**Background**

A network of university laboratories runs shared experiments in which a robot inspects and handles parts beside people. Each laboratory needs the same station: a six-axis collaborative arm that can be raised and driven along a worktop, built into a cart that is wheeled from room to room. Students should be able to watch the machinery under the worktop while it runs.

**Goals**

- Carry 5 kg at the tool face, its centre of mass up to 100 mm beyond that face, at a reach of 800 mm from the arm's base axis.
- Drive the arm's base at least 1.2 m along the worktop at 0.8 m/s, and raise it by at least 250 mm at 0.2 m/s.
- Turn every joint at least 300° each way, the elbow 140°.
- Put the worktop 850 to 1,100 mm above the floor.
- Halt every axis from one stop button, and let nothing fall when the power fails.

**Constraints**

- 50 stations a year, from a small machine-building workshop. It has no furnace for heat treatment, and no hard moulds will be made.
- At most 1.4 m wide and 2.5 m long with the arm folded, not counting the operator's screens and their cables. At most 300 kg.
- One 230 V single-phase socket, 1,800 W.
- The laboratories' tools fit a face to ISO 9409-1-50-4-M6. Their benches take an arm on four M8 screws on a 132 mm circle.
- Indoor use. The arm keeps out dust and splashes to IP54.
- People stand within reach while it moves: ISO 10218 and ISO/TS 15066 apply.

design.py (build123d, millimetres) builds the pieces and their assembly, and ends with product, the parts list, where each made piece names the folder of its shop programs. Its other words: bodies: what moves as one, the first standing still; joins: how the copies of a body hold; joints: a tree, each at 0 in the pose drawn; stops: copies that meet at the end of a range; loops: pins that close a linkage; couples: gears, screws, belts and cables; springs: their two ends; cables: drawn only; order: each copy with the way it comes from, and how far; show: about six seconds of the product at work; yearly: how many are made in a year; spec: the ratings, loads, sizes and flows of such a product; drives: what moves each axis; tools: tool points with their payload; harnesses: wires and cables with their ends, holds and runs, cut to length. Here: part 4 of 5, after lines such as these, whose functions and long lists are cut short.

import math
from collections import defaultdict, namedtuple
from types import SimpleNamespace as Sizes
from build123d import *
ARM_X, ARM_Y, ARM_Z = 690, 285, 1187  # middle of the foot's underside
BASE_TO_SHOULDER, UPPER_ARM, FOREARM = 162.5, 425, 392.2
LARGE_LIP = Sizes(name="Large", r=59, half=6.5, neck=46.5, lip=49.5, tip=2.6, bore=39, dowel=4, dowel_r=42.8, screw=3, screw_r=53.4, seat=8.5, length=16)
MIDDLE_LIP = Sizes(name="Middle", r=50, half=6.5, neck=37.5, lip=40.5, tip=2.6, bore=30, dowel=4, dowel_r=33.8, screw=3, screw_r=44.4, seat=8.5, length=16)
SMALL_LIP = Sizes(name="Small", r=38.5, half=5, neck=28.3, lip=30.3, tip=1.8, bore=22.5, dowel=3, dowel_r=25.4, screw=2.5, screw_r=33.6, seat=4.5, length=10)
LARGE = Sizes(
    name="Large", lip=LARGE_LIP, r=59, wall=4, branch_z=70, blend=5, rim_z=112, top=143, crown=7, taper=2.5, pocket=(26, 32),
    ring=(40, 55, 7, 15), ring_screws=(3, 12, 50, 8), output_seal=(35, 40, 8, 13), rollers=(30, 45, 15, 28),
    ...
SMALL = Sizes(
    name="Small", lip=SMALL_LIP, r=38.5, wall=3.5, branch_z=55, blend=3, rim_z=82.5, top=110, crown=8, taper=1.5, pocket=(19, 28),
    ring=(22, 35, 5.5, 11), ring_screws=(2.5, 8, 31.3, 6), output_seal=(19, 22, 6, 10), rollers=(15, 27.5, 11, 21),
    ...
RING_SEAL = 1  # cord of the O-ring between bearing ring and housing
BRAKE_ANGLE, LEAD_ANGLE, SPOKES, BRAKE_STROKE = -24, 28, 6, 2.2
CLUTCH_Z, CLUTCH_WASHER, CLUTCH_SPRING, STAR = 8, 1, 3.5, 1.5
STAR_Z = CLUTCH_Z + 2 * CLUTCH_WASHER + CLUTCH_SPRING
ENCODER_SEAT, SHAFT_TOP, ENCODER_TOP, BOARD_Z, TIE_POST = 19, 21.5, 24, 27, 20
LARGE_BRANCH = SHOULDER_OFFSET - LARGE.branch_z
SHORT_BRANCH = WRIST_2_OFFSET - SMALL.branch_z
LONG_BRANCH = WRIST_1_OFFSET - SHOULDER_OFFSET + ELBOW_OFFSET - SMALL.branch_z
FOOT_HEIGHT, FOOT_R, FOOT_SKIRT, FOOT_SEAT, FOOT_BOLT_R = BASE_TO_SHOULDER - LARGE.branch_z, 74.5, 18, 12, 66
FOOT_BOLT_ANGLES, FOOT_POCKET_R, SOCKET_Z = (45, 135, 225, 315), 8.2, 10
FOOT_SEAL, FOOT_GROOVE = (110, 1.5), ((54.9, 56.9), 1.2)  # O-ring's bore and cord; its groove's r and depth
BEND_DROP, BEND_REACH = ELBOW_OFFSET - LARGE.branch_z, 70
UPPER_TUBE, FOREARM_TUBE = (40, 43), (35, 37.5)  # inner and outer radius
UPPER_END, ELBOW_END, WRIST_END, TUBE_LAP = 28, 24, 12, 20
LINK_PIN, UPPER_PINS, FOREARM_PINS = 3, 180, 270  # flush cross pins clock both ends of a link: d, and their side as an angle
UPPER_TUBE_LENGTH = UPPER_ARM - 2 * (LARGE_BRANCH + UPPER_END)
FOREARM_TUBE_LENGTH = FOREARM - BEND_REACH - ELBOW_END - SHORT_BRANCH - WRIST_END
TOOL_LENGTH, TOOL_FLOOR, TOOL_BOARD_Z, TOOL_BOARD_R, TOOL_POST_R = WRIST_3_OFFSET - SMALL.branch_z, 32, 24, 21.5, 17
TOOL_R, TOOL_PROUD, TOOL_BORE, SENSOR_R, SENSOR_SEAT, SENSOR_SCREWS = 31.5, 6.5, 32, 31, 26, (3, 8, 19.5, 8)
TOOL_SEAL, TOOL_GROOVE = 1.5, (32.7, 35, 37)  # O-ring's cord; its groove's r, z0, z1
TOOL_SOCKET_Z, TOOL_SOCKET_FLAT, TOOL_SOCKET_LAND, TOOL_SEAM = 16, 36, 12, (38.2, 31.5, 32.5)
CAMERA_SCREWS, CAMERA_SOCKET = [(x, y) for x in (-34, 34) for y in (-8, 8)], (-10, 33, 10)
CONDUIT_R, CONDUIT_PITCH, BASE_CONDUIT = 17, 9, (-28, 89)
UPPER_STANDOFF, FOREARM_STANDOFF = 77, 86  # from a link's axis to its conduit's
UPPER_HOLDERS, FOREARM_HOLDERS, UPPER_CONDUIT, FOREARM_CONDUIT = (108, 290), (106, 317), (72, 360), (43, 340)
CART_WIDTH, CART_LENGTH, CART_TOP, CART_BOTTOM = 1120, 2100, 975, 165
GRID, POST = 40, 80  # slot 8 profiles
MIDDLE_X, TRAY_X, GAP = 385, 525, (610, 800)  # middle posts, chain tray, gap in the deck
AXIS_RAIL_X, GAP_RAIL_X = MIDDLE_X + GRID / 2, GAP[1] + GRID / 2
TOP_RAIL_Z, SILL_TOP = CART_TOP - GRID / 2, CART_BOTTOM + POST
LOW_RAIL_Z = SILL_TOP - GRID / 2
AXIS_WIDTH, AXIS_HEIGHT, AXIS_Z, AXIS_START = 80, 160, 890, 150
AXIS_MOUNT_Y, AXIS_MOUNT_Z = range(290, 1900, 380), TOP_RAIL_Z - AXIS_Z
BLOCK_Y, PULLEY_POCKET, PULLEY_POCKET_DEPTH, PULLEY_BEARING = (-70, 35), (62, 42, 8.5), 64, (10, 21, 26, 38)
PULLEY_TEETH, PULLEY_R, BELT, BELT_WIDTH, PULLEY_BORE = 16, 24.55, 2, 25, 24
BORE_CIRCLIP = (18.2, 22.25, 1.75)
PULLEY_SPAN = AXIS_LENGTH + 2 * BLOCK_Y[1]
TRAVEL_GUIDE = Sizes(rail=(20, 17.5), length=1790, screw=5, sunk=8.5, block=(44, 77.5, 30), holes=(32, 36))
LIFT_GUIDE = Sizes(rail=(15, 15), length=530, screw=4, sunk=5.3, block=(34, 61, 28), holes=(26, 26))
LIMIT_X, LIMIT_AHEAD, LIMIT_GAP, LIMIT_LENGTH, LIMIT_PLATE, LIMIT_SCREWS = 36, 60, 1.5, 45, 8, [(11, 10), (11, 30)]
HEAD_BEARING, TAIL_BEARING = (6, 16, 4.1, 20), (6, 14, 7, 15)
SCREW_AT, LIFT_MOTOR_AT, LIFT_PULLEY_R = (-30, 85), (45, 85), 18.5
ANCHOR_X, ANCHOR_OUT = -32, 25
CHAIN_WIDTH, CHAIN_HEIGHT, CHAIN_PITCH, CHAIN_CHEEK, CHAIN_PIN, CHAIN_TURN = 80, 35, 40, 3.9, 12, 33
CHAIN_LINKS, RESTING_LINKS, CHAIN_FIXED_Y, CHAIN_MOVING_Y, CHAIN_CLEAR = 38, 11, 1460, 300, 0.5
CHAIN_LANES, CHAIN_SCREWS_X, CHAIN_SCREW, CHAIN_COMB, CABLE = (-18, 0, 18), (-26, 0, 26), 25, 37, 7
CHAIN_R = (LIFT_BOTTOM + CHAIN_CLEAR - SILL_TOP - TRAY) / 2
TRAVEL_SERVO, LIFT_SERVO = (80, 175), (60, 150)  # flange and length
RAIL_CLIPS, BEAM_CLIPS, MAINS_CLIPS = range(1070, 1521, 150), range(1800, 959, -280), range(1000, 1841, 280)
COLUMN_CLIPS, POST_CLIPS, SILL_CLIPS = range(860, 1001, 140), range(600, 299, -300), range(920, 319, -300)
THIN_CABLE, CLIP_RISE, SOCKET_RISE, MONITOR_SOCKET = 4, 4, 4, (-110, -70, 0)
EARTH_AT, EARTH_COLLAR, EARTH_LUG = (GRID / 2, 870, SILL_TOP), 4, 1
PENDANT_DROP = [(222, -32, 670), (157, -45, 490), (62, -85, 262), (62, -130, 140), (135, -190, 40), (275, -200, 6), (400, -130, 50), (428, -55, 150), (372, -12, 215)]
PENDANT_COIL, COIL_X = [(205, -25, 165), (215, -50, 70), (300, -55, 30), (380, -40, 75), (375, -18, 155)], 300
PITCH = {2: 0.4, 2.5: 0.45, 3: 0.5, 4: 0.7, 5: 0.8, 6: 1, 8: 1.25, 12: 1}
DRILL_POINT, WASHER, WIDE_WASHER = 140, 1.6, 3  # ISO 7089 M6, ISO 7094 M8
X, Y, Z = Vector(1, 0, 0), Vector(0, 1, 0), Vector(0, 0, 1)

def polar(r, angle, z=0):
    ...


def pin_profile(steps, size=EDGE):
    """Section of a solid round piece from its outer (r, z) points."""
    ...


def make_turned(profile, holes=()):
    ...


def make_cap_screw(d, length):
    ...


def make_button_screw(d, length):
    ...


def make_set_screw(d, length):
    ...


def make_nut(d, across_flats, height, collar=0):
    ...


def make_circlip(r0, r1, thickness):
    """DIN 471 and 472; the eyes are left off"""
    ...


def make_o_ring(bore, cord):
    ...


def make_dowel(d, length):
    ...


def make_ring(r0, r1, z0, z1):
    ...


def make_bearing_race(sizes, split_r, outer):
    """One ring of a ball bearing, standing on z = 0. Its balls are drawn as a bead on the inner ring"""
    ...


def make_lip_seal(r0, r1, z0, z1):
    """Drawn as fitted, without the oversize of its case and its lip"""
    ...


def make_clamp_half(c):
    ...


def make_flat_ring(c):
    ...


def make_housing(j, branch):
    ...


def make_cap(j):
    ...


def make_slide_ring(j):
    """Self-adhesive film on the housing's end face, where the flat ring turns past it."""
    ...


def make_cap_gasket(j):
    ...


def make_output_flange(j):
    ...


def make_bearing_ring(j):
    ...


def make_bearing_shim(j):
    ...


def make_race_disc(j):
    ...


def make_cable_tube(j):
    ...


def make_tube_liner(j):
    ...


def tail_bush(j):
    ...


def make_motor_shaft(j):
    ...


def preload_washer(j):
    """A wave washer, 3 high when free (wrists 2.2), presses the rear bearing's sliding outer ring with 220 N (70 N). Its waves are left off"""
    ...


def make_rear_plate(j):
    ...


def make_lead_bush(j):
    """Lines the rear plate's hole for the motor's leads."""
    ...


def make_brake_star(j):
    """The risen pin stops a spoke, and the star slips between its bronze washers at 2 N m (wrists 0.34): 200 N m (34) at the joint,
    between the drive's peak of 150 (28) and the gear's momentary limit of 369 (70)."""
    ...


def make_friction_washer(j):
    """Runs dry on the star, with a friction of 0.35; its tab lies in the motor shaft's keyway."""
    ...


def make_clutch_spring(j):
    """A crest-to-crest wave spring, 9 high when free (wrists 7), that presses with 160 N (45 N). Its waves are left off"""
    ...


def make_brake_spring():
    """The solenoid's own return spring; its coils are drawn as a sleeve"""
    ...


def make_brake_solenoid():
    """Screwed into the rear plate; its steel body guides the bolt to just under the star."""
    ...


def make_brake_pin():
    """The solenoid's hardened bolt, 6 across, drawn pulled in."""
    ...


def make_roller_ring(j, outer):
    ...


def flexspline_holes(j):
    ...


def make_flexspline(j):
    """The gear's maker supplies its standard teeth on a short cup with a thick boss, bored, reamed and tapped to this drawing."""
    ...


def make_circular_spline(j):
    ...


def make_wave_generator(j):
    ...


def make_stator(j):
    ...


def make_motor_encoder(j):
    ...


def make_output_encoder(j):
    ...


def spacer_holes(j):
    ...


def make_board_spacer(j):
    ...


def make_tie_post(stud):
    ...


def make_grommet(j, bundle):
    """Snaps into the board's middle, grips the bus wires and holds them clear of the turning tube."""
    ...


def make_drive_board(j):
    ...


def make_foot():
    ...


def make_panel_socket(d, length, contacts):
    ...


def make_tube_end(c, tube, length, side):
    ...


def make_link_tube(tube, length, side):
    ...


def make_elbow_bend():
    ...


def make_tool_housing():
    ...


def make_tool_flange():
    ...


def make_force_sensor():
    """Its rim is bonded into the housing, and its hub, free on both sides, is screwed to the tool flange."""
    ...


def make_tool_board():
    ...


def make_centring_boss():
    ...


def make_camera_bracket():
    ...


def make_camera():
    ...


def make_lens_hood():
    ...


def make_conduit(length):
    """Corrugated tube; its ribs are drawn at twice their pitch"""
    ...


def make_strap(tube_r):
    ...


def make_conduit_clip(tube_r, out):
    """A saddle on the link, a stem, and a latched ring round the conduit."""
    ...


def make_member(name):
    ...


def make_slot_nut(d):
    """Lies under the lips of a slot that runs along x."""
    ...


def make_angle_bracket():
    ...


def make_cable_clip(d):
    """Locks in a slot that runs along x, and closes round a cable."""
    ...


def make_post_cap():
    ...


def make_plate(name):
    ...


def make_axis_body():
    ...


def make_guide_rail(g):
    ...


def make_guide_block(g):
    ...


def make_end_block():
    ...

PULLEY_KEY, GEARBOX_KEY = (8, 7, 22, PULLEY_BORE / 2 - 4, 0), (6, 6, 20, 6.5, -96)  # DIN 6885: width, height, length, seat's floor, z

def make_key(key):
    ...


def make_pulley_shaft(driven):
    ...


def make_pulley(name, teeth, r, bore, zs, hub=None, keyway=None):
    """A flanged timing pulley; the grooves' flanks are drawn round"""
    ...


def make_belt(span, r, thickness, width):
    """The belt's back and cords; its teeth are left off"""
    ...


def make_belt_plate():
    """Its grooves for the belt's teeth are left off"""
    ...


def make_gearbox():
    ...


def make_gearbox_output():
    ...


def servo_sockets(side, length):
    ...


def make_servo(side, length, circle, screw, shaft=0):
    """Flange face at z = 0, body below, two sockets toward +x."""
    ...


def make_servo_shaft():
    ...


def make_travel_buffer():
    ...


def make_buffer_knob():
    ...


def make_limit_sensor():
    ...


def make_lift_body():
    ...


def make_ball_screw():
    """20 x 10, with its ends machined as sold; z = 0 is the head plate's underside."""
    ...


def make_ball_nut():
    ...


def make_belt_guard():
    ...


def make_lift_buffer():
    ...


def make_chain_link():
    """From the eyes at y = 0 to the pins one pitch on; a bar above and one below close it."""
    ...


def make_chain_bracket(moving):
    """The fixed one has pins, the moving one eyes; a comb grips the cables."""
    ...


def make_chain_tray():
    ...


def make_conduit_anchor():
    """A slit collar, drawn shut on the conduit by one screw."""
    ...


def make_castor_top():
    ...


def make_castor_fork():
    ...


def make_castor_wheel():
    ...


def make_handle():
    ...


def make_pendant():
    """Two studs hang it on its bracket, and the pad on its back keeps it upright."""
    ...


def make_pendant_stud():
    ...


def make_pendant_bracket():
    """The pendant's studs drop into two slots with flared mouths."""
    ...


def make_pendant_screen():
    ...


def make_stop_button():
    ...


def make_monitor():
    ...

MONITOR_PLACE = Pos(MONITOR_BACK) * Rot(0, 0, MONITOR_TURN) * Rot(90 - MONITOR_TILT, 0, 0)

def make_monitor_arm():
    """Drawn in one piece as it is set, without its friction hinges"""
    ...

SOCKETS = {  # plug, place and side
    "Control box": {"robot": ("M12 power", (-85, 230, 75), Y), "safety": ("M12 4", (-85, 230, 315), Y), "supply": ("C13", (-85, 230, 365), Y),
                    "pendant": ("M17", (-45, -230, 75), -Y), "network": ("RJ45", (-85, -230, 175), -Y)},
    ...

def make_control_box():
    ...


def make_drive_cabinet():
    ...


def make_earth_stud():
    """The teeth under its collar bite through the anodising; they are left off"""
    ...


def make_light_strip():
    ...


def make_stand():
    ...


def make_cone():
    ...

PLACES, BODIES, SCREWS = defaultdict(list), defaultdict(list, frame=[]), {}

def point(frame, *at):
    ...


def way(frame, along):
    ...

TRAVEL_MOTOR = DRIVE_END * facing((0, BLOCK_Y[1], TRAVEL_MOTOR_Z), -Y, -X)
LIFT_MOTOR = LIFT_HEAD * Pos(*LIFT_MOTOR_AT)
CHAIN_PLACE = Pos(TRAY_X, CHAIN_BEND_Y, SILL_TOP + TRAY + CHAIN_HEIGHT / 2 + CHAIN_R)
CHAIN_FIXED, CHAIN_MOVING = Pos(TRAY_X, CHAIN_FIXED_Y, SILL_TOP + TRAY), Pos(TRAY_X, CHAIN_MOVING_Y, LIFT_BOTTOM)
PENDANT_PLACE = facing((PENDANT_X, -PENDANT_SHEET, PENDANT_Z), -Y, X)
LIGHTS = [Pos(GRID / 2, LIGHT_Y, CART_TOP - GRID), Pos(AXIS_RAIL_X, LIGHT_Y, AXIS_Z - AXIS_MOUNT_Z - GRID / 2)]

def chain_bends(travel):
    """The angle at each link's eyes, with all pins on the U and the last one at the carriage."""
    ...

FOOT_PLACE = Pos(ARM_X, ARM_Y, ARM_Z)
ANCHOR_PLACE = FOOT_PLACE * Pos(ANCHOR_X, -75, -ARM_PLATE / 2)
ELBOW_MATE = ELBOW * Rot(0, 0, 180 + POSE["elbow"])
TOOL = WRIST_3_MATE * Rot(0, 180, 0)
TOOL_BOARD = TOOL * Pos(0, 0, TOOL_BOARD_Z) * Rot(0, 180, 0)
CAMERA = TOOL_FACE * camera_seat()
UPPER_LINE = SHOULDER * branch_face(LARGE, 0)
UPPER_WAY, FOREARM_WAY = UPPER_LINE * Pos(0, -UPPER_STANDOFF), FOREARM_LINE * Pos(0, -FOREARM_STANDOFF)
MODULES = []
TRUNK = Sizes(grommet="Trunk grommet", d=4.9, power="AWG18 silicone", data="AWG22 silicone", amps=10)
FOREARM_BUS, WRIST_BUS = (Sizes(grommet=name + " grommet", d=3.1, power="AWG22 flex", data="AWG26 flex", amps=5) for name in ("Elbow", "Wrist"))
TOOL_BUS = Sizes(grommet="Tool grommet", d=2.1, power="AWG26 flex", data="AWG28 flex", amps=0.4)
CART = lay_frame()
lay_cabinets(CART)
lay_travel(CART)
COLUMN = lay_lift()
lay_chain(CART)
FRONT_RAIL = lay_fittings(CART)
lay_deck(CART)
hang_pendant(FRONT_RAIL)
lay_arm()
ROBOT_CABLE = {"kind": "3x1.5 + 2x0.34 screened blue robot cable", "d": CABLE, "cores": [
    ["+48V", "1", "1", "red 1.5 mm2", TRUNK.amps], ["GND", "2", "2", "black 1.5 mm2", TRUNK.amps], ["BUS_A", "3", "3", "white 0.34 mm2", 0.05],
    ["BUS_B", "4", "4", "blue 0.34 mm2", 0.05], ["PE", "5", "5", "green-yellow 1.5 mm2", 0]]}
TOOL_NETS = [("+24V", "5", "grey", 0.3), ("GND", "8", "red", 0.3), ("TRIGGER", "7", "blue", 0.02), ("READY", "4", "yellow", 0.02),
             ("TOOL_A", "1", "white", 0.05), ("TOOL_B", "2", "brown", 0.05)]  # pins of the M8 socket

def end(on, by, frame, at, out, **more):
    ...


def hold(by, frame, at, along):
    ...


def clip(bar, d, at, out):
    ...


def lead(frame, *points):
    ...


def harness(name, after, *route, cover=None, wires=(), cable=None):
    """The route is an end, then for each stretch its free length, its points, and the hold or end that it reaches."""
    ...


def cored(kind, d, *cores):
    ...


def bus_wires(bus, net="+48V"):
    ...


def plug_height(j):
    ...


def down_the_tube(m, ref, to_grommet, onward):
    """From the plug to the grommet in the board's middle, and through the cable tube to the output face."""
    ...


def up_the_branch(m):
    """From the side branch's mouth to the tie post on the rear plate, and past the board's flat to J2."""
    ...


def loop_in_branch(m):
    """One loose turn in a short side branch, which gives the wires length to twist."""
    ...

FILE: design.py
def wire_arm():
    for m in MODULES:
        j, (size, amps) = m.j, ("AWG18 silicone", 9.5) if m.j is LARGE else ("AWG22 silicone", 2.5)
        top, turn = j.plate[3], j.board[1] + 10
        harness(m.name + " motor", m.board, end(m.stator, "lead", m.at, polar(j.lead_r, LEAD_ANGLE, j.stator[3] + j.winding), Z), j.leads[0],
                *lead(m.at, polar(j.lead_r, LEAD_ANGLE, top), polar(j.lead_r + 8, LEAD_ANGLE, top + 9), (turn, j.plugs["J3"][1], plug_height(j) - 5)),
                {"board": m.board, "ref": "J3", "fitted_in_place": True},
                wires=[(net, pin, pin, f"{size} {colour}", amps) for pin, net, colour in zip((1, 2, 3), "UVW", ("yellow", "green", "blue"))])
        side = polar(1, BRAKE_ANGLE - 45)
        harness(m.name + " brake", m.board, end(m.solenoid, "lead", m.at, polar(j.brake_r, BRAKE_ANGLE, top + 5) + side * 5.5, side), j.leads[1],
                *lead(m.at, polar(j.brake_r + 9, BRAKE_ANGLE - 8, top + STAR_Z), (turn, j.plugs["J4"][1], plug_height(j) - 5)), {"board": m.board, "ref": "J4"},
                wires=[("+48V_BRAKE", 1, 1, "AWG28 silicone red", 0.02), ("BRAKE", 2, 2, "AWG28 silicone black", 0.02)])
    base, shoulder, elbow, *wrists = MODULES
    harness("base bus", "@base joint", *down_the_tube(base, "J1", 27, 280), *lead(FOOT_PLACE, (0, 12, 50), (0, 15, 25), (0, -25, SOCKET_Z + 3)),
            end("Base socket-1", "lead", FOOT_PLACE, (0, 18 - FOOT_R, SOCKET_Z), Y), cover="twisted", wires=bus_wires(TRUNK))
    harness("shoulder bus", "@shoulder joint", *down_the_tube(shoulder, "J1", 27, 295), *loop_in_branch(base), cover="twisted", wires=bus_wires(TRUNK))
    harness("upper arm bus", "@elbow joint", *up_the_branch(shoulder)[:0:-1], 410, up_the_branch(shoulder)[0], *up_the_branch(elbow), cover="twisted", wires=bus_wires(TRUNK))
    harness("forearm bus", "@wrist 1 joint", *down_the_tube(elbow, "J5", 32, 565), *lead(ELBOW_MATE, (5, 0, -30), (50, 0, -BEND_DROP), (FOREARM - 70, 0, -BEND_DROP)),
            *up_the_branch(wrists[0]), cover="twisted", wires=bus_wires(FOREARM_BUS, "+48V_FUSED>+48V"))
    for before, m, length, onward in zip(wrists, wrists[1:], (170, 212), (up_the_branch, loop_in_branch)):
        harness(m.name + " bus", f"@{m.name} joint", *down_the_tube(before, "J1", 13, length), *onward(m), cover="twisted", wires=bus_wires(WRIST_BUS))
    tie = {"tie": "Tool tie post-1", "at": point(TOOL_BOARD, TOOL_POST_R - 2.4 - TOOL_BUS.d / 2, 0, TIE_POST - 1), "along": way(TOOL, Z), "after": "Tool tie post-1"}
    harness("tool bus", "@tool flange", *down_the_tube(wrists[2], "J5", 22, 115), tie, 11, {"board": "Tool board-1", "ref": "J1", "after": "Tool board-1"},
            cover="twisted", wires=bus_wires(TOOL_BUS, "+48V_FUSED>+48V"))
    harness("tool socket leads", "Tool socket-1", end("Tool socket-1", "lead", TOOL, (0, TOOL_SOCKET_FLAT - 10, TOOL_SOCKET_Z), -Y), 30, *lead(TOOL, (0, 19, 12), (0, 12, 7)),
            {"board": "Tool board-1", "ref": "J2", "fitted_in_place": True},
            wires=[(net, pin, k, "AWG28 PTFE " + colour, amps) for k, (net, pin, colour, amps) in enumerate(TOOL_NETS, 1)])
    harness("force sensor leads", "Tool board-1", end("Force sensor-1", "lead", TOOL, (0, -TOOL_POST_R, SENSOR_SEAT + 0.5), -Z), 35, *lead(TOOL, (0, -TOOL_POST_R, 14), (0, -12, 7)),
            {"board": "Tool board-1", "ref": "J3", "fitted_in_place": True, "keyed": "orange wire to J3"},
            wires=[(net, k, k, "AWG28 PTFE " + colour, 0.02) for k, (net, colour) in enumerate((("+3V3", "orange"), ("GND", "black"), ("SCL", "white"), ("SDA", "blue")), 1)])
    harness("camera cable", "Camera-1", end("Tool socket-1", "M8 8", TOOL, (0, TOOL_SOCKET_FLAT + 9, TOOL_SOCKET_Z), Y, exit=way(TOOL, -X)), 175,
            *lead(TOOL, (-52, 58, 26), (-62, 55, 56), (-40, 52, 76)), end("Camera-1", "M8 8", CAMERA, CAMERA_SOCKET, Y, exit=way(CAMERA, -Z)),
            cable={"kind": "3x2x0.14 cable", "d": 4, "cores": [[net, pin, pin, colour, amps] for net, pin, colour, amps in TOOL_NETS]})


def socket(cabinet, name):
    by, at, out = SOCKETS[cabinet][name]
    return end(cabinet + "-1", by, PLACES[cabinet][0], Vector(at) + out * SOCKET_RISE, out, keyed="labelled " + name)


def through_chain(lane):
    combs = [hold(name + " chain bracket-1", frame, (lane, CHAIN_COMB, CHAIN_HEIGHT / 2), -Y) for name, frame in (("Fixed", CHAIN_FIXED), ("Moving", Pos(Z * CHAIN_CLEAR) * CHAIN_MOVING))]
    return combs[0], CHAIN_LINKS * CHAIN_PITCH + 2 * CHAIN_COMB, point(CHAIN_PLACE, lane, -CHAIN_R, 0), combs[1]


def servo_cables(amps):
    phases = [("U", "black", amps), ("V", "brown", amps), ("W", "grey", amps), ("PE", "green-yellow", 0), ("BRAKE+", "red", 0.4), ("BRAKE-", "blue", 0.4)]
    return (cored(f"{len(phases)}x0.75 screened orange robot cable, 600 V", CABLE, *phases),
            cored("2x2x0.25 screened orange robot cable", CABLE, ("+5V", "red", 0.15), ("0V", "black", 0.15), ("DATA+", "white", 0.02), ("DATA-", "blue", 0.02)))

def wire_axes():
    rail, (lane_1, lane_2, lane_3), side = CART.inner[0], CHAIN_LANES, GRID / 2
    along_rail = lambda x, z, out: [item for y in RAIL_CLIPS for item in (RAIL_CLIPS.step + 2, clip(rail, CABLE, (MIDDLE_X + x, y, LOW_RAIL_Z + z), out))][1:]
    column = [clip(COLUMN, CABLE, (ARM_X + POST / 2, ARM_Y - side, z), X) for z in COLUMN_CLIPS]
    harness("robot cable", "Base socket-1", socket("Control box", "robot"), 350, (300, 900, 275), *along_rail(-side, 0, -X), 505, (365, 1620, 256), (450, 1700, 270), (540, 1620, 266),
            *through_chain(lane_3), 815, (556, 400, 410), (650, 450, 400), (770, 400, 440), (780, 300, 580), (745, 265, 760), column[0], COLUMN_CLIPS.step + 2, column[1],
            230, (728, 225, 1080), (698, 185, 1130), end("Base socket-1", "M12 power", FOOT_PLACE, (0, -FOOT_R - 7, SOCKET_Z), -Y, exit=-Z), cable=ROBOT_CABLE)
    power, encoder = servo_cables(2.6)
    near, far = (end("Lift motor-1", "M17", LIFT_MOTOR, at, X, keyed="power and signal codings", exit=down)
                 for at, down in zip(servo_sockets(*LIFT_SERVO), (-Z, Y)))
    harness("lift motor cable", "Moving chain bracket-1", socket("Drive cabinet", "lift motor"), 415, (290, 930, 330), *along_rail(0, side, Z), 395, (398, 1620, 258), (455, 1660, 262), (518, 1610, 265),
            *through_chain(lane_2), 810, (540, 420, 400), (650, 480, 330), (765, 450, 400), (795, 385, 620), near, cable=power)
    harness("lift encoder cable", "Moving chain bracket-1", socket("Drive cabinet", "lift encoder"), 505, (310, 880, 380), (420, 965, 280), *along_rail(side, 0, X),
            300, (420, 1590, 236), (460, 1625, 252), (502, 1590, 263), *through_chain(lane_1), 975, (524, 430, 400), (650, 500, 320), (780, 475, 390), (805, 485, 620), (800, 485, 780), far, cable=encoder)
    for name, at, cable in zip(("travel motor", "travel encoder"), servo_sockets(*TRAVEL_SERVO), servo_cables(4.2)):
        harness(name + " cable", "@travel axis", socket("Drive cabinet", name), 110, end("Travel motor-1", "M17", TRAVEL_MOTOR, at, X, keyed="power and signal codings"), cable=cable)
    sensor = cored("3x0.25 cable", THIN_CABLE, ("+24V", "brown", 0.02), ("LIMIT", "black", 0.01), ("0V", "blue", 0.02))
    front, rear = (end(f"Limit sensor-{k}", "lead", at, (0, 0, -LIMIT_LENGTH), -Z) for k, at in enumerate(PLACES["Limit sensor"], 1))
    harness("front limit cable", "@travel axis", front, 350, (525, 240, 665), (430, 110, 615), clip(CART.posts[4], THIN_CABLE, (AXIS_RAIL_X, POST, 540), Y),
            360, (370, 100, 470), (200, 150, 480), socket("Drive cabinet", "front limit"), cable=sensor)
    along_beam = [item for y in BEAM_CLIPS for item in (2 - BEAM_CLIPS.step, clip(CART.beam, THIN_CABLE, (MIDDLE_X, y, AXIS_Z - AXIS_MOUNT_Z + GRID), -X))][1:]
    harness("rear limit cable", "@travel axis", rear, 425, (500, 1865, 675), (420, 1905, 720), (375, 1890, 820), *along_beam, 410, (300, 850, 780), (170, 820, 700),
            socket("Drive cabinet", "rear limit"), cable=sensor)


def wire_cart():
    for k, (at, name) in enumerate(zip(LIGHTS, ("left light", "middle light")), 1):
        harness(name + " cable", "Light strip-2", end(f"Light strip-{k}", "lead", at, (0, 0, -2.5), -Y), 320, socket("Drive cabinet", name),
                cable=cored("2x0.25 cable", THIN_CABLE, ("+24V", "red", 0.5), ("0V", "black", 0.5)))
    harness("pendant cable", "@pendant", end("Pendant-1", "lead", PENDANT_PLACE, (0, -122, 25), -Y), 1430, *PENDANT_DROP, clip(CART.sills[0], CABLE, (COIL_X, 0, LOW_RAIL_Z), -Y),
            610, *PENDANT_COIL, clip(CART.sills[0], CABLE, (COIL_X, 0, LOW_RAIL_Z - GRID), -Y),
            450, (215, -14, 200), (175, -8, 250), (185, 45, 285), (275, 120, 312), socket("Control box", "pendant"),
            cable=cored("4x2x0.25 screened cable", CABLE, ("+12V", "red", 1), ("0V", "black", 1), ("DATA+", "white", 0.02), ("DATA-", "blue", 0.02),
                        ("STOP_1", "yellow", 0.01), ("STOP_1_BACK", "green", 0.01), ("STOP_2", "grey", 0.01), ("STOP_2_BACK", "pink", 0.01)))
    along_sill = [item for x in SILL_CLIPS for item in (2 - SILL_CLIPS.step, clip(CART.sills[0], CABLE, (x, GRID, CART_BOTTOM + GRID / 2), Y))][1:]
    down_post = [clip(CART.posts[1], CABLE, (CART_WIDTH - POST + GRID / 2, POST, z), Y) for z in POST_CLIPS]
    harness("monitor cable", "@monitor", end("Monitor-1", "USB-C", MONITOR_PLACE, MONITOR_SOCKET, -Z), 265, (1215, -215, 735),
            {"tie": "Monitor arm-1", "at": (1113, -90, 775), "along": (-0.78, 0.62, 0)}, 340, (1050, -40, 750), (1015, 10, 720), (1030, 80, 680),
            down_post[0], 2 - POST_CLIPS.step, down_post[1], 235, (1030, 92, 205), *along_sill, 345, (230, 80, 200), (175, 150, 310), socket("Drive cabinet", "monitor"),
            cable={"kind": "black USB cable", "d": CABLE, "amps": 1})
    harness("network link", "Drive cabinet-1", socket("Control box", "network"), 180, (215, 170, 420), socket("Drive cabinet", "network"), cable={"kind": "Cat6", "d": 6})
    harness("safety link", "Drive cabinet-1", socket("Control box", "safety"), 185, (215, 830, 560), socket("Drive cabinet", "safety"),
            cable=cored("4x0.34 cable", 5, ("SS1_A", "brown", 0.05), ("SS1_A_BACK", "white", 0.05), ("SS1_B", "blue", 0.05), ("SS1_B_BACK", "black", 0.05)))
    mains = lambda amps: {"kind": "3x1.0 cable", "d": CABLE, "cores": [["L", "L", "L", "brown", amps], ["N", "N", "N", "blue", amps], ["PE", "PE", "PE", "green-yellow", 0]]}
    harness("control box supply", "Drive cabinet-1", socket("Control box", "supply"), 240, (215, 840, 610), socket("Drive cabinet", "supply"), cable=mains(2.5))
    harness("frame earth", "Earth stud-1", socket("Drive cabinet", "earth"), 170, end("Earth stud-1", "ring M6", Pos(EARTH_AT), Z * EARTH_COLLAR, -Y, row=Z),
            wires=[("PE", 1, 1, "4 mm2 green-yellow", 0)])
    harness("tray earth", "Earth stud-2", socket("Drive cabinet", "tray earth"), 485, (230, 150, 262), (385, 75, 250), (490, 58, 252),
            end("Earth stud-2", "ring M6", PLACES["Earth stud"][1], Z * EARTH_COLLAR, -Y, row=Z), wires=[("PE", 1, 1, "4 mm2 green-yellow", 0)])
    along_side = [item for y in MAINS_CLIPS for item in (MAINS_CLIPS.step + 2, clip(CART.low_left, CABLE, (GRID, y, LOW_RAIL_Z), X))][1:]
    harness("mains cord", "Drive cabinet-1", socket("Drive cabinet", "mains"), 265, *along_side, 295,
            {"by": "open", "at": (150, CART_LENGTH, SILL_TOP + CABLE), "out": -Y}, cable=mains(8))


wire_arm()
wire_axes()
wire_cart()
# A spare tool line lies in the conduits, parked at the forearm and joined to nothing. Its slack follows the arm for about
# half a turn either way, and it is drawn out for more; it stands under cables, not as a harness
SPARE_LINE = [("column", FOOT_PLACE, (GRID / 2, -POST / 2 - 4, -170), Z), ("column", ANCHOR_PLACE, (0, -ANCHOR_OUT, BASE_CONDUIT[0]), Z),
              ("column", ANCHOR_PLACE, (0, -ANCHOR_OUT, BASE_CONDUIT[1]), Z), ("shoulder", FOOT_PLACE, (-70, 0, 140), (0, 1, 0.5)),
              *(("upper arm", UPPER_WAY, (0, 0, z), Z) for z in UPPER_CONDUIT), ("upper arm", UPPER_LINE, (25, -45, UPPER_ARM + 105), (0.6, 1, 0.25)),
              *(("forearm", FOREARM_WAY, (0, 0, z), Z) for z in FOREARM_CONDUIT)]
CABLES = [{"d": 8, "finish": "black rubber", "through": [[body, point(frame, at), way(frame, along)] for body, frame, at, along in SPARE_LINE]}]

# ---------------------------------------------------------------- the product
# The foundry delivers the castings solution treated and aged to T6
EXTRUDED, MACHINED, STRONG, SHEET, CAST = (f"aluminium {grade}" for grade in ("6063-T6", "6061-T6", "7075-T6", "5052-H32", "A356"))
ANODISED, BLACK_COAT, BARE, STEEL, RUBBER = "anodised aluminium", "black paint", "aluminium", "steel", "black rubber"
GREY, PALE_BLUE, BLUE, BLACK = "#7f8082 paint", "#9cc6e2 paint", "#1858b8 plastic", "black plastic"


def copies(name, piece):
    return [at * piece for at in PLACES[name]]


def made(name, material, finish):
    return {"folder": name.lower().replace(" ", "_"), "material": material, "finish": finish}


def bought(what, finish, grams=None, **more):
    return {"bought": what, "finish": finish, **({"grams": grams} if grams else {}), **more}


def female(holes):
    return [{"male": False, "d": h.d, "pitch": PITCH[h.d], "from": h.at, "to": h.at + h.along * h.depth} for h in holes]


def male(d, z0, z1, fine=0):
    return [{"male": True, "d": d, "pitch": fine or PITCH[d], "from": [0, 0, z0], "to": [0, 0, z1]}]


SHOW_TRAVEL = 880
OVER_FIXTURE = {"lift": 110, "base": -55, "shoulder": -25, "elbow": 3, "wrist 1": -97, "wrist 2": 10, "wrist 3": 15}
FAR_RIGHT = {"lift": -60, "base": 42, "shoulder": 5, "elbow": -35, "wrist 1": -95, "wrist 2": -15, "wrist 3": -35}
FAR_LEFT = {"lift": 60, "base": 140, "shoulder": -5, "elbow": -10, "wrist 1": -80, "wrist 2": 30, "wrist 3": 50}


def ride(pose, next_pose, stations, seconds):
    steps, count = [], len(stations) - 1
    for k, travel in enumerate(stations[1:], 1):
        share = (1 - math.cos(math.pi * k / count)) / 2
        move = {axis: pose[axis] + share * (next_pose[axis] - pose[axis]) for axis in pose}
        move |= {f"chain {n}": now - drawn for n, (now, drawn) in enumerate(zip(chain_bends(travel), chain_bends(0)), 1) if RESTING_LINKS < n < CHAIN_LINKS}
        steps.append({"move": {"travel": travel, **{name: round(value, 3) for name, value in move.items()}}, "seconds": round(seconds / count, 3), "steady": True})
    return steps


if __name__ == "__main__":
    assembly = Compound(children=[
        *copies("Corner post", make_member("Corner post")),  # Corner post
        *copies("Middle post", make_member("Middle post")),  # Middle post
        *copies("Sill", make_member("Sill")),  # Sill
        *copies("Short end rail", make_member("Short end rail")),  # Short end rail
        *copies("Long end rail", make_member("Long end rail")),  # Long end rail
        *copies("Side rail", make_member("Side rail")),  # Side rail
        *copies("Inner rail", make_member("Inner rail")),  # Inner rail
        *copies("Bearer", make_member("Bearer")),  # Bearer
        *copies("Axis rail", make_member("Axis rail")),  # Axis rail
        *copies("Axis beam", make_member("Axis beam")),  # Axis beam
        *copies("Lift body", make_lift_body()),  # Lift body
        *copies("Column", make_member("Column")),  # Column
        *copies("Castor plate", make_plate("Castor plate")),  # Castor plate
        *copies("Left deck", make_plate("Left deck")),  # Left deck
        *copies("Right deck", make_plate("Right deck")),  # Right deck
        *copies("Pendant bracket", make_pendant_bracket()),  # Pendant bracket
        *copies("Carriage plate", make_plate("Carriage plate")),  # Carriage plate
        *copies("Belt holder", make_plate("Belt holder")),  # Belt holder
        *copies("Belt tensioner", make_plate("Belt tensioner")),  # Belt tensioner
        *copies("Sensor plate", make_plate("Sensor plate")),  # Sensor plate
        *copies("Buffer bracket", make_plate("Buffer bracket")),  # Buffer bracket
        *copies("Lift bracket", make_plate("Lift bracket")),  # Lift bracket
        *copies("Lift head plate", make_plate("Lift head plate")),  # Lift head plate
        *copies("Bearing retainer", make_plate("Bearing retainer")),  # Bearing retainer
        *copies("Lift tail plate", make_plate("Lift tail plate")),  # Lift tail plate
        *copies("Slide plate", make_plate("Slide plate")),  # Slide plate
        *copies("Nut plate", make_plate("Nut plate")),  # Nut plate
        *copies("Arm plate", make_plate("Arm plate")),  # Arm plate
        *copies("Fixture foot", make_plate("Fixture foot")),  # Fixture foot
        *copies("Fixture beam", make_plate("Fixture beam")),  # Fixture beam
        *copies("Fixture jaw", make_plate("Fixture jaw")),  # Fixture jaw
        *copies("Fixture stop", make_plate("Fixture stop")),  # Fixture stop
        *copies("Axis body", make_axis_body()),  # Axis body
        *copies("End block", make_end_block()),  # End block
        *copies("Drive shaft", make_pulley_shaft(True)),  # Drive shaft
        *copies("Idler shaft", make_pulley_shaft(False)),  # Idler shaft
        *copies("Chain tray", make_chain_tray()),  # Chain tray
        *copies("Stand", make_stand()),  # Stand
        *copies("Cone", make_cone()),  # Cone
        *copies("Foot", make_foot()),  # Foot
        *copies("Large housing", make_housing(LARGE, LARGE_BRANCH)),  # Large housing
        *copies("Small housing", make_housing(SMALL, SHORT_BRANCH)),  # Small housing
        *copies("Long small housing", make_housing(SMALL, LONG_BRANCH)),  # Long small housing
        *copies("Elbow bend", make_elbow_bend()),  # Elbow bend
        *copies("Upper arm tube", make_link_tube(UPPER_TUBE, UPPER_TUBE_LENGTH, UPPER_PINS)),  # Upper arm tube
        *copies("Forearm tube", make_link_tube(FOREARM_TUBE, FOREARM_TUBE_LENGTH, FOREARM_PINS)),  # Forearm tube
        *copies("Upper arm tube end", make_tube_end(LARGE_LIP, UPPER_TUBE, UPPER_END, UPPER_PINS)),  # Upper arm tube end
        *copies("Forearm elbow end", make_tube_end(MIDDLE_LIP, FOREARM_TUBE, ELBOW_END, FOREARM_PINS)),  # Forearm elbow end
        *copies("Forearm wrist end", make_tube_end(SMALL_LIP, FOREARM_TUBE, WRIST_END, FOREARM_PINS)),  # Forearm wrist end
        *copies("Tool housing", make_tool_housing()),  # Tool housing
        *copies("Tool flange", make_tool_flange()),  # Tool flange
        *copies("Tool board", make_tool_board()),  # Tool board
        *copies("Camera bracket", make_camera_bracket()),  # Camera bracket
        *copies("Centring boss", make_centring_boss()),  # Centring boss
        *copies("Large clamp half", make_clamp_half(LARGE_LIP)),  # Large clamp half
        *copies("Large flat ring", make_flat_ring(LARGE_LIP)),  # Large flat ring
        *copies("Middle clamp half", make_clamp_half(MIDDLE_LIP)),  # Middle clamp half
        *copies("Middle flat ring", make_flat_ring(MIDDLE_LIP)),  # Middle flat ring
        *copies("Small clamp half", make_clamp_half(SMALL_LIP)),  # Small clamp half
        *copies("Small flat ring", make_flat_ring(SMALL_LIP)),  # Small flat ring
        *copies("Large output flange", make_output_flange(LARGE)),  # Large output flange
        *copies("Large tube liner", make_tube_liner(LARGE)),  # Large tube liner
        *copies("Large bearing ring", make_bearing_ring(LARGE)),  # Large bearing ring
        *copies("Large race disc", make_race_disc(LARGE)),  # Large race disc
        *copies("Large cable tube", make_cable_tube(LARGE)),  # Large cable tube
        *copies("Large motor shaft", make_motor_shaft(LARGE)),  # Large motor shaft
        *copies("Large rear plate", make_rear_plate(LARGE)),  # Large rear plate
        *copies("Large brake star", make_brake_star(LARGE)),  # Large brake star
        *copies("Large friction washer", make_friction_washer(LARGE)),  # Large friction washer
        *copies("Large clutch spring", make_clutch_spring(LARGE)),  # Large clutch spring
        *copies("Large support washer", make_ring(LARGE.bearing[0] + 0.05, LARGE.clutch_r, 0, CLUTCH_WASHER)),  # Large support washer
        *copies("Large clutch circlip", make_circlip(*LARGE.clutch_clip)),  # Large clutch circlip
        *copies("Large wave washer", make_ring(*preload_washer(LARGE))),  # Large wave washer
        *copies("Large bearing shim", make_bearing_shim(LARGE)),  # Large bearing shim
        *copies("Large hub dowel", make_dowel(*LARGE.hub_dowel)),  # Large hub dowel
        *copies("Large drive board", make_drive_board(LARGE)),  # Large drive board
        *copies("Large cap", make_cap(LARGE)),  # Large cap
        *copies("Large cap gasket", make_cap_gasket(LARGE)),  # Large cap gasket
        *copies("Large slide ring", make_slide_ring(LARGE)),  # Large slide ring
        *copies("Large flexspline", make_flexspline(LARGE)),  # Large flexspline
        *copies("Large circular spline", make_circular_spline(LARGE)),  # Large circular spline
        *copies("Large wave generator", make_wave_generator(LARGE)),  # Large wave generator
        *copies("Large stator", make_stator(LARGE)),  # Large stator
        *copies("Large rotor", make_ring(*LARGE.rotor)),  # Large rotor
        *copies("Large output bearing outer ring", make_roller_ring(LARGE, True)),  # Large output bearing outer ring
        *copies("Large output bearing inner ring", make_roller_ring(LARGE, False)),  # Large output bearing inner ring
        *copies("Large rotor bearing outer ring", make_bearing_race(LARGE.bearing, LARGE.race, True)),  # Large rotor bearing outer ring
        *copies("Large rotor bearing inner ring", make_bearing_race(LARGE.bearing, LARGE.race, False)),  # Large rotor bearing inner ring
        *copies("Large shaft seal", make_lip_seal(*LARGE.shaft_seal)),  # Large shaft seal
        *copies("Large output seal", make_lip_seal(*LARGE.output_seal)),  # Large output seal
        *copies("Large ring seal", make_o_ring(2 * LARGE.ring[1] - 1.5, RING_SEAL)),  # Large ring seal
        *copies("Large shaft circlip", make_circlip(*LARGE.circlip)),  # Large shaft circlip
        *copies("Large motor encoder ring", make_motor_encoder(LARGE)),  # Large motor encoder ring
        *copies("Large output encoder ring", make_output_encoder(LARGE)),  # Large output encoder ring
        *copies("Large lead bush", make_lead_bush(LARGE)),  # Large lead bush
        *copies("Large tail bush", make_ring(*tail_bush(LARGE))),  # Large tail bush
        *copies("Large board spacer", make_board_spacer(LARGE)),  # Large board spacer
        *copies("Small output flange", make_output_flange(SMALL)),  # Small output flange
        *copies("Small tube liner", make_tube_liner(SMALL)),  # Small tube liner
        *copies("Small bearing ring", make_bearing_ring(SMALL)),  # Small bearing ring
        *copies("Small race disc", make_race_disc(SMALL)),  # Small race disc
        *copies("Small cable tube", make_cable_tube(SMALL)),  # Small cable tube
        *copies("Small motor shaft", make_motor_shaft(SMALL)),  # Small motor shaft
        *copies("Small rear plate", make_rear_plate(SMALL)),  # Small rear plate
        *copies("Small brake star", make_brake_star(SMALL)),  # Small brake star
        *copies("Small friction washer", make_friction_washer(SMALL)),  # Small friction washer
        *copies("Small clutch spring", make_clutch_spring(SMALL)),  # Small clutch spring
        *copies("Small support washer", make_ring(SMALL.bearing[0] + 0.05, SMALL.clutch_r, 0, CLUTCH_WASHER)),  # Small support washer
        *copies("Small clutch circlip", make_circlip(*SMALL.clutch_clip)),  # Small clutch circlip
        *copies("Small wave washer", make_ring(*preload_washer(SMALL))),  # Small wave washer
        *copies("Small bearing shim", make_bearing_shim(SMALL)),  # Small bearing shim
        *copies("Small hub dowel", make_dowel(*SMALL.hub_dowel)),  # Small hub dowel
        *copies("Small drive board", make_drive_board(SMALL)),  # Small drive board
        *copies("Small cap", make_cap(SMALL)),  # Small cap
        *copies("Small cap gasket", make_cap_gasket(SMALL)),  # Small cap gasket
        *copies("Small slide ring", make_slide_ring(SMALL)),  # Small slide ring
        *copies("Small flexspline", make_flexspline(SMALL)),  # Small flexspline
        *copies("Small circular spline", make_circular_spline(SMALL)),  # Small circular spline
        *copies("Small wave generator", make_wave_generator(SMALL)),  # Small wave generator
        *copies("Small stator", make_stator(SMALL)),  # Small stator
        *copies("Small rotor", make_ring(*SMALL.rotor)),  # Small rotor
        *copies("Small output bearing outer ring", make_roller_ring(SMALL, True)),  # Small output bearing outer ring
        *copies("Small output bearing inner ring", make_roller_ring(SMALL, False)),  # Small output bearing inner ring
        *copies("Small rotor bearing outer ring", make_bearing_race(SMALL.bearing, SMALL.race, True)),  # Small rotor bearing outer ring
        *copies("Small rotor bearing inner ring", make_bearing_race(SMALL.bearing, SMALL.race, False)),  # Small rotor bearing inner ring
        *copies("Small shaft seal", make_lip_seal(*SMALL.shaft_seal)),  # Small shaft seal
        *copies("Small output seal", make_lip_seal(*SMALL.output_seal)),  # Small output seal
        *copies("Small ring seal", make_o_ring(2 * SMALL.ring[1] - 1.5, RING_SEAL)),  # Small ring seal
        *copies("Small shaft circlip", make_circlip(*SMALL.circlip)),  # Small shaft circlip
        *copies("Small motor encoder ring", make_motor_encoder(SMALL)),  # Small motor encoder ring
        *copies("Small output encoder ring", make_output_encoder(SMALL)),  # Small output encoder ring
        *copies("Small lead bush", make_lead_bush(SMALL)),  # Small lead bush
        *copies("Small tail bush", make_ring(*tail_bush(SMALL))),  # Small tail bush
        *copies("Small board spacer", make_board_spacer(SMALL)),  # Small board spacer
        *copies("Tie post", make_tie_post(2.8)),  # Tie post
        *copies("Tool tie post", make_tie_post(6)),  # Tool tie post
        *copies("Trunk grommet", make_grommet(LARGE, TRUNK.d)),  # Trunk grommet
        *copies("Elbow grommet", make_grommet(LARGE, FOREARM_BUS.d)),  # Elbow grommet
        *copies("Wrist grommet", make_grommet(SMALL, WRIST_BUS.d)),  # Wrist grommet
        *copies("Tool grommet", make_grommet(SMALL, TOOL_BUS.d)),  # Tool grommet
        *copies("Bore circlip", make_circlip(*BORE_CIRCLIP)),  # Bore circlip
        *copies("Dowel 8", make_dowel(8, 16)),  # Dowel 8
        *copies("Tool seal", make_o_ring(2 * TOOL_R, TOOL_SEAL)),  # Tool seal
        *copies("Foot seal", make_o_ring(*FOOT_SEAL)),  # Foot seal
        *copies("Sensor nut", make_nut(12, 18, 6)),  # Sensor nut
        *copies("Lock nut M5", make_nut(5, 8, 4.7, 1.5)),  # Lock nut M5
        *copies("Lock nut M6", make_nut(6, 10, 5.2, 1.8)),  # Lock nut M6
        *copies("Earth stud", make_earth_stud()),  # Earth stud
        *copies("Set screw M8x30", make_set_screw(8, 30)),  # Set screw M8x30
        *copies("Brake solenoid", make_brake_solenoid()),  # Brake solenoid
        *copies("Brake pin", make_brake_pin()),  # Brake pin
        *copies("Brake spring", make_brake_spring()),  # Brake spring
        *copies("Dowel 3", make_dowel(3, 6)),  # Dowel 3
        *copies("Dowel 4", make_dowel(4, 8)),  # Dowel 4
        *copies("Dowel 6", make_dowel(6, 10)),  # Dowel 6
        *copies("Slot nut M6", make_slot_nut(6)),  # Slot nut M6
        *copies("Slot nut M8", make_slot_nut(8)),  # Slot nut M8
        *copies("Cable clip 4", make_cable_clip(4)),  # Cable clip 4
        *copies("Cable clip 7", make_cable_clip(7)),  # Cable clip 7
        *copies("Castor top", make_castor_top()),  # Castor top
        *copies("Castor fork", make_castor_fork()),  # Castor fork
        *copies("Castor wheel", make_castor_wheel()),  # Castor wheel
        *copies("Control box", make_control_box()),  # Control box
        *copies("Drive cabinet", make_drive_cabinet()),  # Drive cabinet
        *copies("Travel rail", make_guide_rail(TRAVEL_GUIDE)),  # Travel rail
        *copies("Travel block", make_guide_block(TRAVEL_GUIDE)),  # Travel block
        *copies("Lift rail", make_guide_rail(LIFT_GUIDE)),  # Lift rail
        *copies("Lift block", make_guide_block(LIFT_GUIDE)),  # Lift block
        *copies("Belt plate", make_belt_plate()),  # Belt plate
        *copies("Travel pulley", make_pulley("Travel pulley", PULLEY_TEETH, PULLEY_R, PULLEY_BORE, (-14, 14), keyway=(8, 15.3))),  # Travel pulley
        *copies("Motor pulley", make_pulley("Motor pulley", 24, LIFT_PULLEY_R, 14, (29, 45), 10, (5, 9.3))),  # Motor pulley
        *copies("Screw pulley", make_pulley("Screw pulley", 24, LIFT_PULLEY_R, 10, (29, 45), 26, (3, 6.4))),  # Screw pulley
        *copies("Travel belt", make_belt(PULLEY_SPAN, PULLEY_R, BELT, BELT_WIDTH)),  # Travel belt
        *copies("Lift belt", make_belt(LIFT_MOTOR_AT[0] - SCREW_AT[0], LIFT_PULLEY_R, 1.5, 15)),  # Lift belt
        *copies("Pulley key", make_key(PULLEY_KEY)),  # Pulley key
        *copies("Gearbox key", make_key(GEARBOX_KEY)),  # Gearbox key
        *copies("Pulley bearing outer ring", make_bearing_race(PULLEY_BEARING, 13.5, True)),  # Pulley bearing outer ring
        *copies("Pulley bearing inner ring", make_bearing_race(PULLEY_BEARING, 13.5, False)),  # Pulley bearing inner ring
        *copies("Screw head bearing outer ring", make_bearing_race(HEAD_BEARING, 9.2, True)),  # Screw head bearing outer ring
        *copies("Screw head bearing inner ring", make_bearing_race(HEAD_BEARING, 9.2, False)),  # Screw head bearing inner ring
        *copies("Screw tail bearing outer ring", make_bearing_race(TAIL_BEARING, 8.55, True)),  # Screw tail bearing outer ring
        *copies("Screw tail bearing inner ring", make_bearing_race(TAIL_BEARING, 8.55, False)),  # Screw tail bearing inner ring
        *copies("Bore cap", make_turned(pin_profile([(21.04, 73), (21.04, 80)]))),  # Bore cap
        *copies("Travel gearbox", make_gearbox()),  # Travel gearbox
        *copies("Gearbox output", make_gearbox_output()),  # Gearbox output
        *copies("Travel motor", make_servo(*TRAVEL_SERVO, 63.6, 6)),  # Travel motor
        *copies("Lift motor", make_servo(*LIFT_SERVO, 49.5, 5, 14)),  # Lift motor
        *copies("Lift motor shaft", make_servo_shaft()),  # Lift motor shaft
        *copies("Travel buffer", make_travel_buffer()),  # Travel buffer
        *copies("Buffer knob", make_buffer_knob()),  # Buffer knob
        *copies("Limit sensor", make_limit_sensor()),  # Limit sensor
        *copies("Ball screw", make_ball_screw()),  # Ball screw
        *copies("Ball nut", make_ball_nut()),  # Ball nut
        *copies("Screw lock nut", make_ring(6, 9.1, 0, 5.8)),  # Screw lock nut
        *copies("Lift buffer", make_lift_buffer()),  # Lift buffer
        *copies("Energy chain link", make_chain_link()),  # Energy chain link
        *copies("Fixed chain bracket", make_chain_bracket(False)),  # Fixed chain bracket
        *copies("Moving chain bracket", make_chain_bracket(True)),  # Moving chain bracket
        *copies("Light strip", make_light_strip()),  # Light strip
        *copies("Handle", make_handle()),  # Handle
        *copies("Post cap", make_post_cap()),  # Post cap
        *copies("Pendant", make_pendant()),  # Pendant
        *copies("Pendant screen", make_pendant_screen()),  # Pendant screen
        *copies("Pendant stud", make_pendant_stud()),  # Pendant stud
        *copies("Stop button", make_stop_button()),  # Stop button
        *copies("Monitor", make_monitor()),  # Monitor
        *copies("Monitor arm", make_monitor_arm()),  # Monitor arm
        *copies("Base socket", make_panel_socket(12, 16, 5)),  # Base socket
        *copies("Tool socket", make_panel_socket(8, 10, 8)),  # Tool socket
        *copies("Force sensor", make_force_sensor()),  # Force sensor
        *copies("Camera", make_camera()),  # Camera
        *copies("Lens hood", make_lens_hood()),  # Lens hood
        *copies("Base conduit", make_conduit(BASE_CONDUIT[1] - BASE_CONDUIT[0])),  # Base conduit
        *copies("Conduit anchor", make_conduit_anchor()),  # Conduit anchor
        *copies("Upper arm conduit clip", make_conduit_clip(UPPER_TUBE[1], UPPER_STANDOFF)),  # Upper arm conduit clip
        *copies("Upper arm strap", make_strap(UPPER_TUBE[1])),  # Upper arm strap
        *copies("Upper arm conduit", make_conduit(UPPER_CONDUIT[1] - UPPER_CONDUIT[0])),  # Upper arm conduit
        *copies("Forearm conduit clip", make_conduit_clip(FOREARM_TUBE[1], FOREARM_STANDOFF)),  # Forearm conduit clip
        *copies("Forearm strap", make_strap(FOREARM_TUBE[1])),  # Forearm strap
        *copies("Forearm conduit", make_conduit(FOREARM_CONDUIT[1] - FOREARM_CONDUIT[0])),  # Forearm conduit
        *copies("Belt guard", make_belt_guard()),  # Belt guard
        *copies("Washer M6", make_ring(3.2, 6, 0, WASHER)),  # Washer M6
        *copies("Wide washer M8", make_ring(4.5, 14, 0, WIDE_WASHER)),  # Wide washer M8
        *copies("Angle bracket", make_angle_bracket()),  # Angle bracket
        *copies("Set screw M4x6", make_set_screw(4, 6)),  # Set screw M4x6
        *copies("Button screw M6x12", make_button_screw(6, 12)),  # Button screw M6x12
        *copies("Button screw M6x16", make_button_screw(6, 16)),  # Button screw M6x16
        *copies("Button screw M6x20", make_button_screw(6, 20)),  # Button screw M6x20
        *copies("Button screw M6x35", make_button_screw(6, 35)),  # Button screw M6x35
        *copies("Button screw M8x12", make_button_screw(8, 12)),  # Button screw M8x12
        *copies("Button screw M8x16", make_button_screw(8, 16)),  # Button screw M8x16
        *copies("Button screw M8x25", make_button_screw(8, 25)),  # Button screw M8x25
        *copies("Cap screw M2.5x6", make_cap_screw(2.5, 6)),  # Cap screw M2.5x6
        *copies("Cap screw M2.5x8", make_cap_screw(2.5, 8)),  # Cap screw M2.5x8
        *copies("Cap screw M2.5x10", make_cap_screw(2.5, 10)),  # Cap screw M2.5x10
        *copies("Cap screw M2.5x16", make_cap_screw(2.5, 16)),  # Cap screw M2.5x16
        *copies("Cap screw M2.5x20", make_cap_screw(2.5, 20)),  # Cap screw M2.5x20
        *copies("Cap screw M3x6", make_cap_screw(3, 6)),  # Cap screw M3x6
        *copies("Cap screw M3x8", make_cap_screw(3, 8)),  # Cap screw M3x8
        *copies("Cap screw M3x10", make_cap_screw(3, 10)),  # Cap screw M3x10
        *copies("Cap screw M3x12", make_cap_screw(3, 12)),  # Cap screw M3x12
        *copies("Cap screw M3x16", make_cap_screw(3, 16)),  # Cap screw M3x16
        *copies("Cap screw M3x20", make_cap_screw(3, 20)),  # Cap screw M3x20
        *copies("Cap screw M4x10", make_cap_screw(4, 10)),  # Cap screw M4x10
        *copies("Cap screw M4x12", make_cap_screw(4, 12)),  # Cap screw M4x12
        *copies("Cap screw M4x16", make_cap_screw(4, 16)),  # Cap screw M4x16
        *copies("Cap screw M4x20", make_cap_screw(4, 20)),  # Cap screw M4x20
        *copies("Cap screw M4x35", make_cap_screw(4, 35)),  # Cap screw M4x35
        *copies("Cap screw M4x45", make_cap_screw(4, 45)),  # Cap screw M4x45
        *copies("Cap screw M5x12", make_cap_screw(5, 12)),  # Cap screw M5x12
        *copies("Cap screw M5x16", make_cap_screw(5, 16)),  # Cap screw M5x16
        *copies("Cap screw M5x20", make_cap_screw(5, 20)),  # Cap screw M5x20
        *copies("Cap screw M5x25", make_cap_screw(5, 25)),  # Cap screw M5x25
        *copies("Cap screw M5x30", make_cap_screw(5, 30)),  # Cap screw M5x30
        *copies("Cap screw M6x16", make_cap_screw(6, 16)),  # Cap screw M6x16
        *copies("Cap screw M6x20", make_cap_screw(6, 20)),  # Cap screw M6x20
        *copies("Cap screw M6x25", make_cap_screw(6, 25)),  # Cap screw M6x25
        *copies("Cap screw M6x30", make_cap_screw(6, 30)),  # Cap screw M6x30
        *copies("Cap screw M6x65", make_cap_screw(6, 65)),  # Cap screw M6x65
        *copies("Cap screw M6x90", make_cap_screw(6, 90)),  # Cap screw M6x90
        *copies("Cap screw M8x20", make_cap_screw(8, 20)),  # Cap screw M8x20
        *copies("Cap screw M8x25", make_cap_screw(8, 25)),  # Cap screw M8x25
        *copies("Cap screw M8x30", make_cap_screw(8, 30)),  # Cap screw M8x30
        *copies("Cap screw M8x35", make_cap_screw(8, 35)),  # Cap screw M8x35
        *copies("Cap screw M8x60", make_cap_screw(8, 60)),  # Cap screw M8x60
        *copies("Cap screw M8x80", make_cap_screw(8, 80)),  # Cap screw M8x80
        *copies("Cap screw M8x100", make_cap_screw(8, 100)),  # Cap screw M8x100
    ])

product = {
    "name": "Collaborative arm on a lift and a travel axis",
    "yearly": 50,
    "pieces": {
        "Corner post": made("Corner post", EXTRUDED, ANODISED),
        "Middle post": made("Middle post", EXTRUDED, ANODISED),
        "Sill": made("Sill", EXTRUDED, ANODISED),
        "Short end rail": made("Short end rail", EXTRUDED, ANODISED),
        "Long end rail": made("Long end rail", EXTRUDED, ANODISED),
        "Side rail": made("Side rail", EXTRUDED, ANODISED),
        "Inner rail": made("Inner rail", EXTRUDED, ANODISED),
        "Bearer": made("Bearer", EXTRUDED, ANODISED),
        "Axis rail": made("Axis rail", EXTRUDED, ANODISED),
        "Axis beam": made("Axis beam", EXTRUDED, ANODISED),
        "Lift body": made("Lift body", MACHINED, ANODISED),
        "Column": made("Column", EXTRUDED, ANODISED),
        "Castor plate": made("Castor plate", "mild steel S235", "black paint"),
        "Left deck": made("Left deck", "PC", "clear"),
        "Right deck": made("Right deck", "PC", "clear"),
        "Pendant bracket": made("Pendant bracket", MACHINED, BLACK_COAT),
        "Carriage plate": made("Carriage plate", MACHINED, ANODISED),
        "Belt holder": made("Belt holder", MACHINED, ANODISED),
        "Belt tensioner": made("Belt tensioner", MACHINED, ANODISED),
        "Sensor plate": made("Sensor plate", MACHINED, ANODISED),
        "Buffer bracket": made("Buffer bracket", MACHINED, ANODISED),
        "Lift bracket": made("Lift bracket", MACHINED, ANODISED),
        "Lift head plate": made("Lift head plate", MACHINED, ANODISED),
        "Bearing retainer": made("Bearing retainer", "stainless steel 304", STEEL),
        "Lift tail plate": made("Lift tail plate", MACHINED, ANODISED),
        "Slide plate": made("Slide plate", MACHINED, ANODISED),
        "Nut plate": made("Nut plate", MACHINED, ANODISED),
        "Arm plate": made("Arm plate", MACHINED, ANODISED),

        "Fixture foot": made("Fixture foot", MACHINED, BLACK_COAT),
        "Fixture beam": made("Fixture beam", MACHINED, BLACK_COAT),
        "Fixture jaw": made("Fixture jaw", MACHINED, ANODISED),
        "Fixture stop": made("Fixture stop", "acetal (POM)", BLUE),
        "Axis body": made("Axis body", EXTRUDED, ANODISED),
        "End block": made("End block", MACHINED, ANODISED),
        "Drive shaft": made("Drive shaft", "steel C45", STEEL),
        "Idler shaft": made("Idler shaft", "steel C45", STEEL),
        "Chain tray": made("Chain tray", SHEET, ANODISED),
        "Stand": made("Stand", MACHINED, ANODISED),
        "Cone": made("Cone", "acetal (POM)", BLUE),
        "Foot": made("Foot", MACHINED, ANODISED),
        "Large housing": made("Large housing", CAST, GREY),
        "Small housing": made("Small housing", CAST, GREY),
        "Long small housing": made("Long small housing", CAST, GREY),
        "Elbow bend": made("Elbow bend", CAST, GREY),
        "Upper arm tube": made("Upper arm tube", EXTRUDED, ANODISED),
        "Forearm tube": made("Forearm tube", EXTRUDED, ANODISED),
        "Upper arm tube end": made("Upper arm tube end", MACHINED, ANODISED),
        "Forearm elbow end": made("Forearm elbow end", MACHINED, ANODISED),
        "Forearm wrist end": made("Forearm wrist end", MACHINED, ANODISED),
        "Tool housing": made("Tool housing", MACHINED, ANODISED),
        "Tool flange": made("Tool flange", MACHINED, ANODISED),
        "Tool board": made("Tool board", "FR4", "green plastic"),
        "Camera bracket": made("Camera bracket", SHEET, BLACK_COAT),
        "Centring boss": made("Centring boss", MACHINED, BARE),
        "Large clamp half": made("Large clamp half", STRONG, BARE),
        "Large flat ring": made("Large flat ring", "rubber EPDM", RUBBER),
        "Middle clamp half": made("Middle clamp half", STRONG, BARE),
        "Middle flat ring": made("Middle flat ring", "rubber EPDM", RUBBER),
        "Small clamp half": made("Small clamp half", STRONG, BARE),
        "Small flat ring": made("Small flat ring", "rubber EPDM", RUBBER),
        "Large output flange": made("Large output flange", STRONG, ANODISED),
        "Large tube liner": made("Large tube liner", "PA12", "white plastic"),
        "Large bearing ring": made("Large bearing ring", MACHINED, BARE),
        "Large race disc": made("Large race disc", STRONG, BARE),
        "Large cable tube": made("Large cable tube", MACHINED, BARE),
        "Large motor shaft": made("Large motor shaft", "steel C45", STEEL),
        "Large rear plate": made("Large rear plate", MACHINED, BARE),
        "Large brake star": made("Large brake star", "spring steel", STEEL),
        "Large friction washer": made("Large friction washer", "phosphor bronze", "phosphor bronze"),
        "Large clutch spring": bought("crest-to-crest wave spring 31x40, 9 free, 160 N at 3.5", STEEL, 7, material="spring steel"),
        "Large support washer": bought("shim ring DIN 988 30x42x1", STEEL, 5.3),
        "Large clutch circlip": bought("circlip DIN 471 30x1.5", "blackened steel", 3.3, material="spring steel", flexible=True),
        "Large wave washer": bought("bearing preload wave washer for 42, 3 free, 220 N at 1.2", STEEL, 1.5, material="spring steel", flexible=True),
        "Large bearing shim": bought("precision shim ring 60x69, 0.3 to 0.38", STEEL, 2.1),
        "Large hub dowel": {"bought": "ISO2338 5x16"},
        "Large drive board": made("Large drive board", "FR4", "green plastic"),
        "Large cap": made("Large cap", "PA12", PALE_BLUE),
        "Large cap gasket": made("Large cap gasket", "rubber EPDM", RUBBER),
        "Large slide ring": made("Large slide ring", "PET", BLACK),
        "Large flexspline": bought("high-torque strain wave gear set, size 25, 100:1, with short cup to order", STEEL, 105, threads=female(flexspline_holes(LARGE))),
        "Large circular spline": bought("high-torque strain wave gear set, size 25, 100:1, with short cup to order", STEEL, 185),
        "Large wave generator": bought("high-torque strain wave gear set, size 25, 100:1, with short cup to order", STEEL, 130),
        "Large stator": bought("frameless servo motor 85 mm, 48 V, 1.7 N m", "copper", 480),
        "Large rotor": bought("frameless servo motor 85 mm, 48 V, 1.7 N m", "blackened steel", 170),
        "Large output bearing outer ring": bought("crossed roller bearing RB6013, 60x90x13", STEEL, 175),
        "Large output bearing inner ring": bought("crossed roller bearing RB6013, 60x90x13", STEEL, 125),
        "Large rotor bearing outer ring": bought("deep groove ball bearing 61806, 30x42x7", STEEL, 16),
        "Large rotor bearing inner ring": bought("deep groove ball bearing 61806, 30x42x7", STEEL, 10),
        "Large shaft seal": bought("shaft seal 30x37x4", RUBBER, 3, material="rubber NBR"),
        "Large output seal": bought("shaft seal 70x80x5", RUBBER, 9, material="rubber NBR"),
        "Large ring seal": {"bought": "ORING 108.5x1"},
        "Large shaft circlip": bought("circlip DIN 471 26x1.2", "blackened steel", 2, material="spring steel", flexible=True),
        "Large motor encoder ring": bought("reflective code ring 43 on aluminium hub, bore 25", STEEL, 13),
        "Large output encoder ring": bought("reflective absolute code ring 30 on aluminium hub, bore 21", STEEL, 4),
        "Large lead bush": bought("nylon grommet bush for a hole of 8, 4 long", BLACK, 0.1, material="PA6"),
        "Large tail bush": bought("polymer plain bush 21x23x5", "beige plastic", 0.5, material="acetal (POM)"),
        "Large board spacer": bought("hexagon spacer M3 x 27, male and female", "brass", 4, threads=female(spacer_holes(LARGE)) + male(LARGE.screw, 0, -3.8)),
        "Small output flange": made("Small output flange", STRONG, ANODISED),
        "Small tube liner": made("Small tube liner", "PA12", "white plastic"),
        "Small bearing ring": made("Small bearing ring", MACHINED, BARE),
        "Small race disc": made("Small race disc", STRONG, BARE),
        "Small cable tube": made("Small cable tube", MACHINED, BARE),
        "Small motor shaft": made("Small motor shaft", "steel C45", STEEL),
        "Small rear plate": made("Small rear plate", MACHINED, BARE),
        "Small brake star": made("Small brake star", "spring steel", STEEL),
        "Small friction washer": made("Small friction washer", "phosphor bronze", "phosphor bronze"),
        "Small clutch spring": bought("crest-to-crest wave spring 18x24, 7 free, 45 N at 3.5", STEEL, 1.8, material="spring steel"),
        "Small support washer": bought("shim ring 17x26x1", STEEL, 2.4),
        "Small clutch circlip": bought("circlip DIN 471 17x1", "blackened steel", 0.8, material="spring steel", flexible=True),
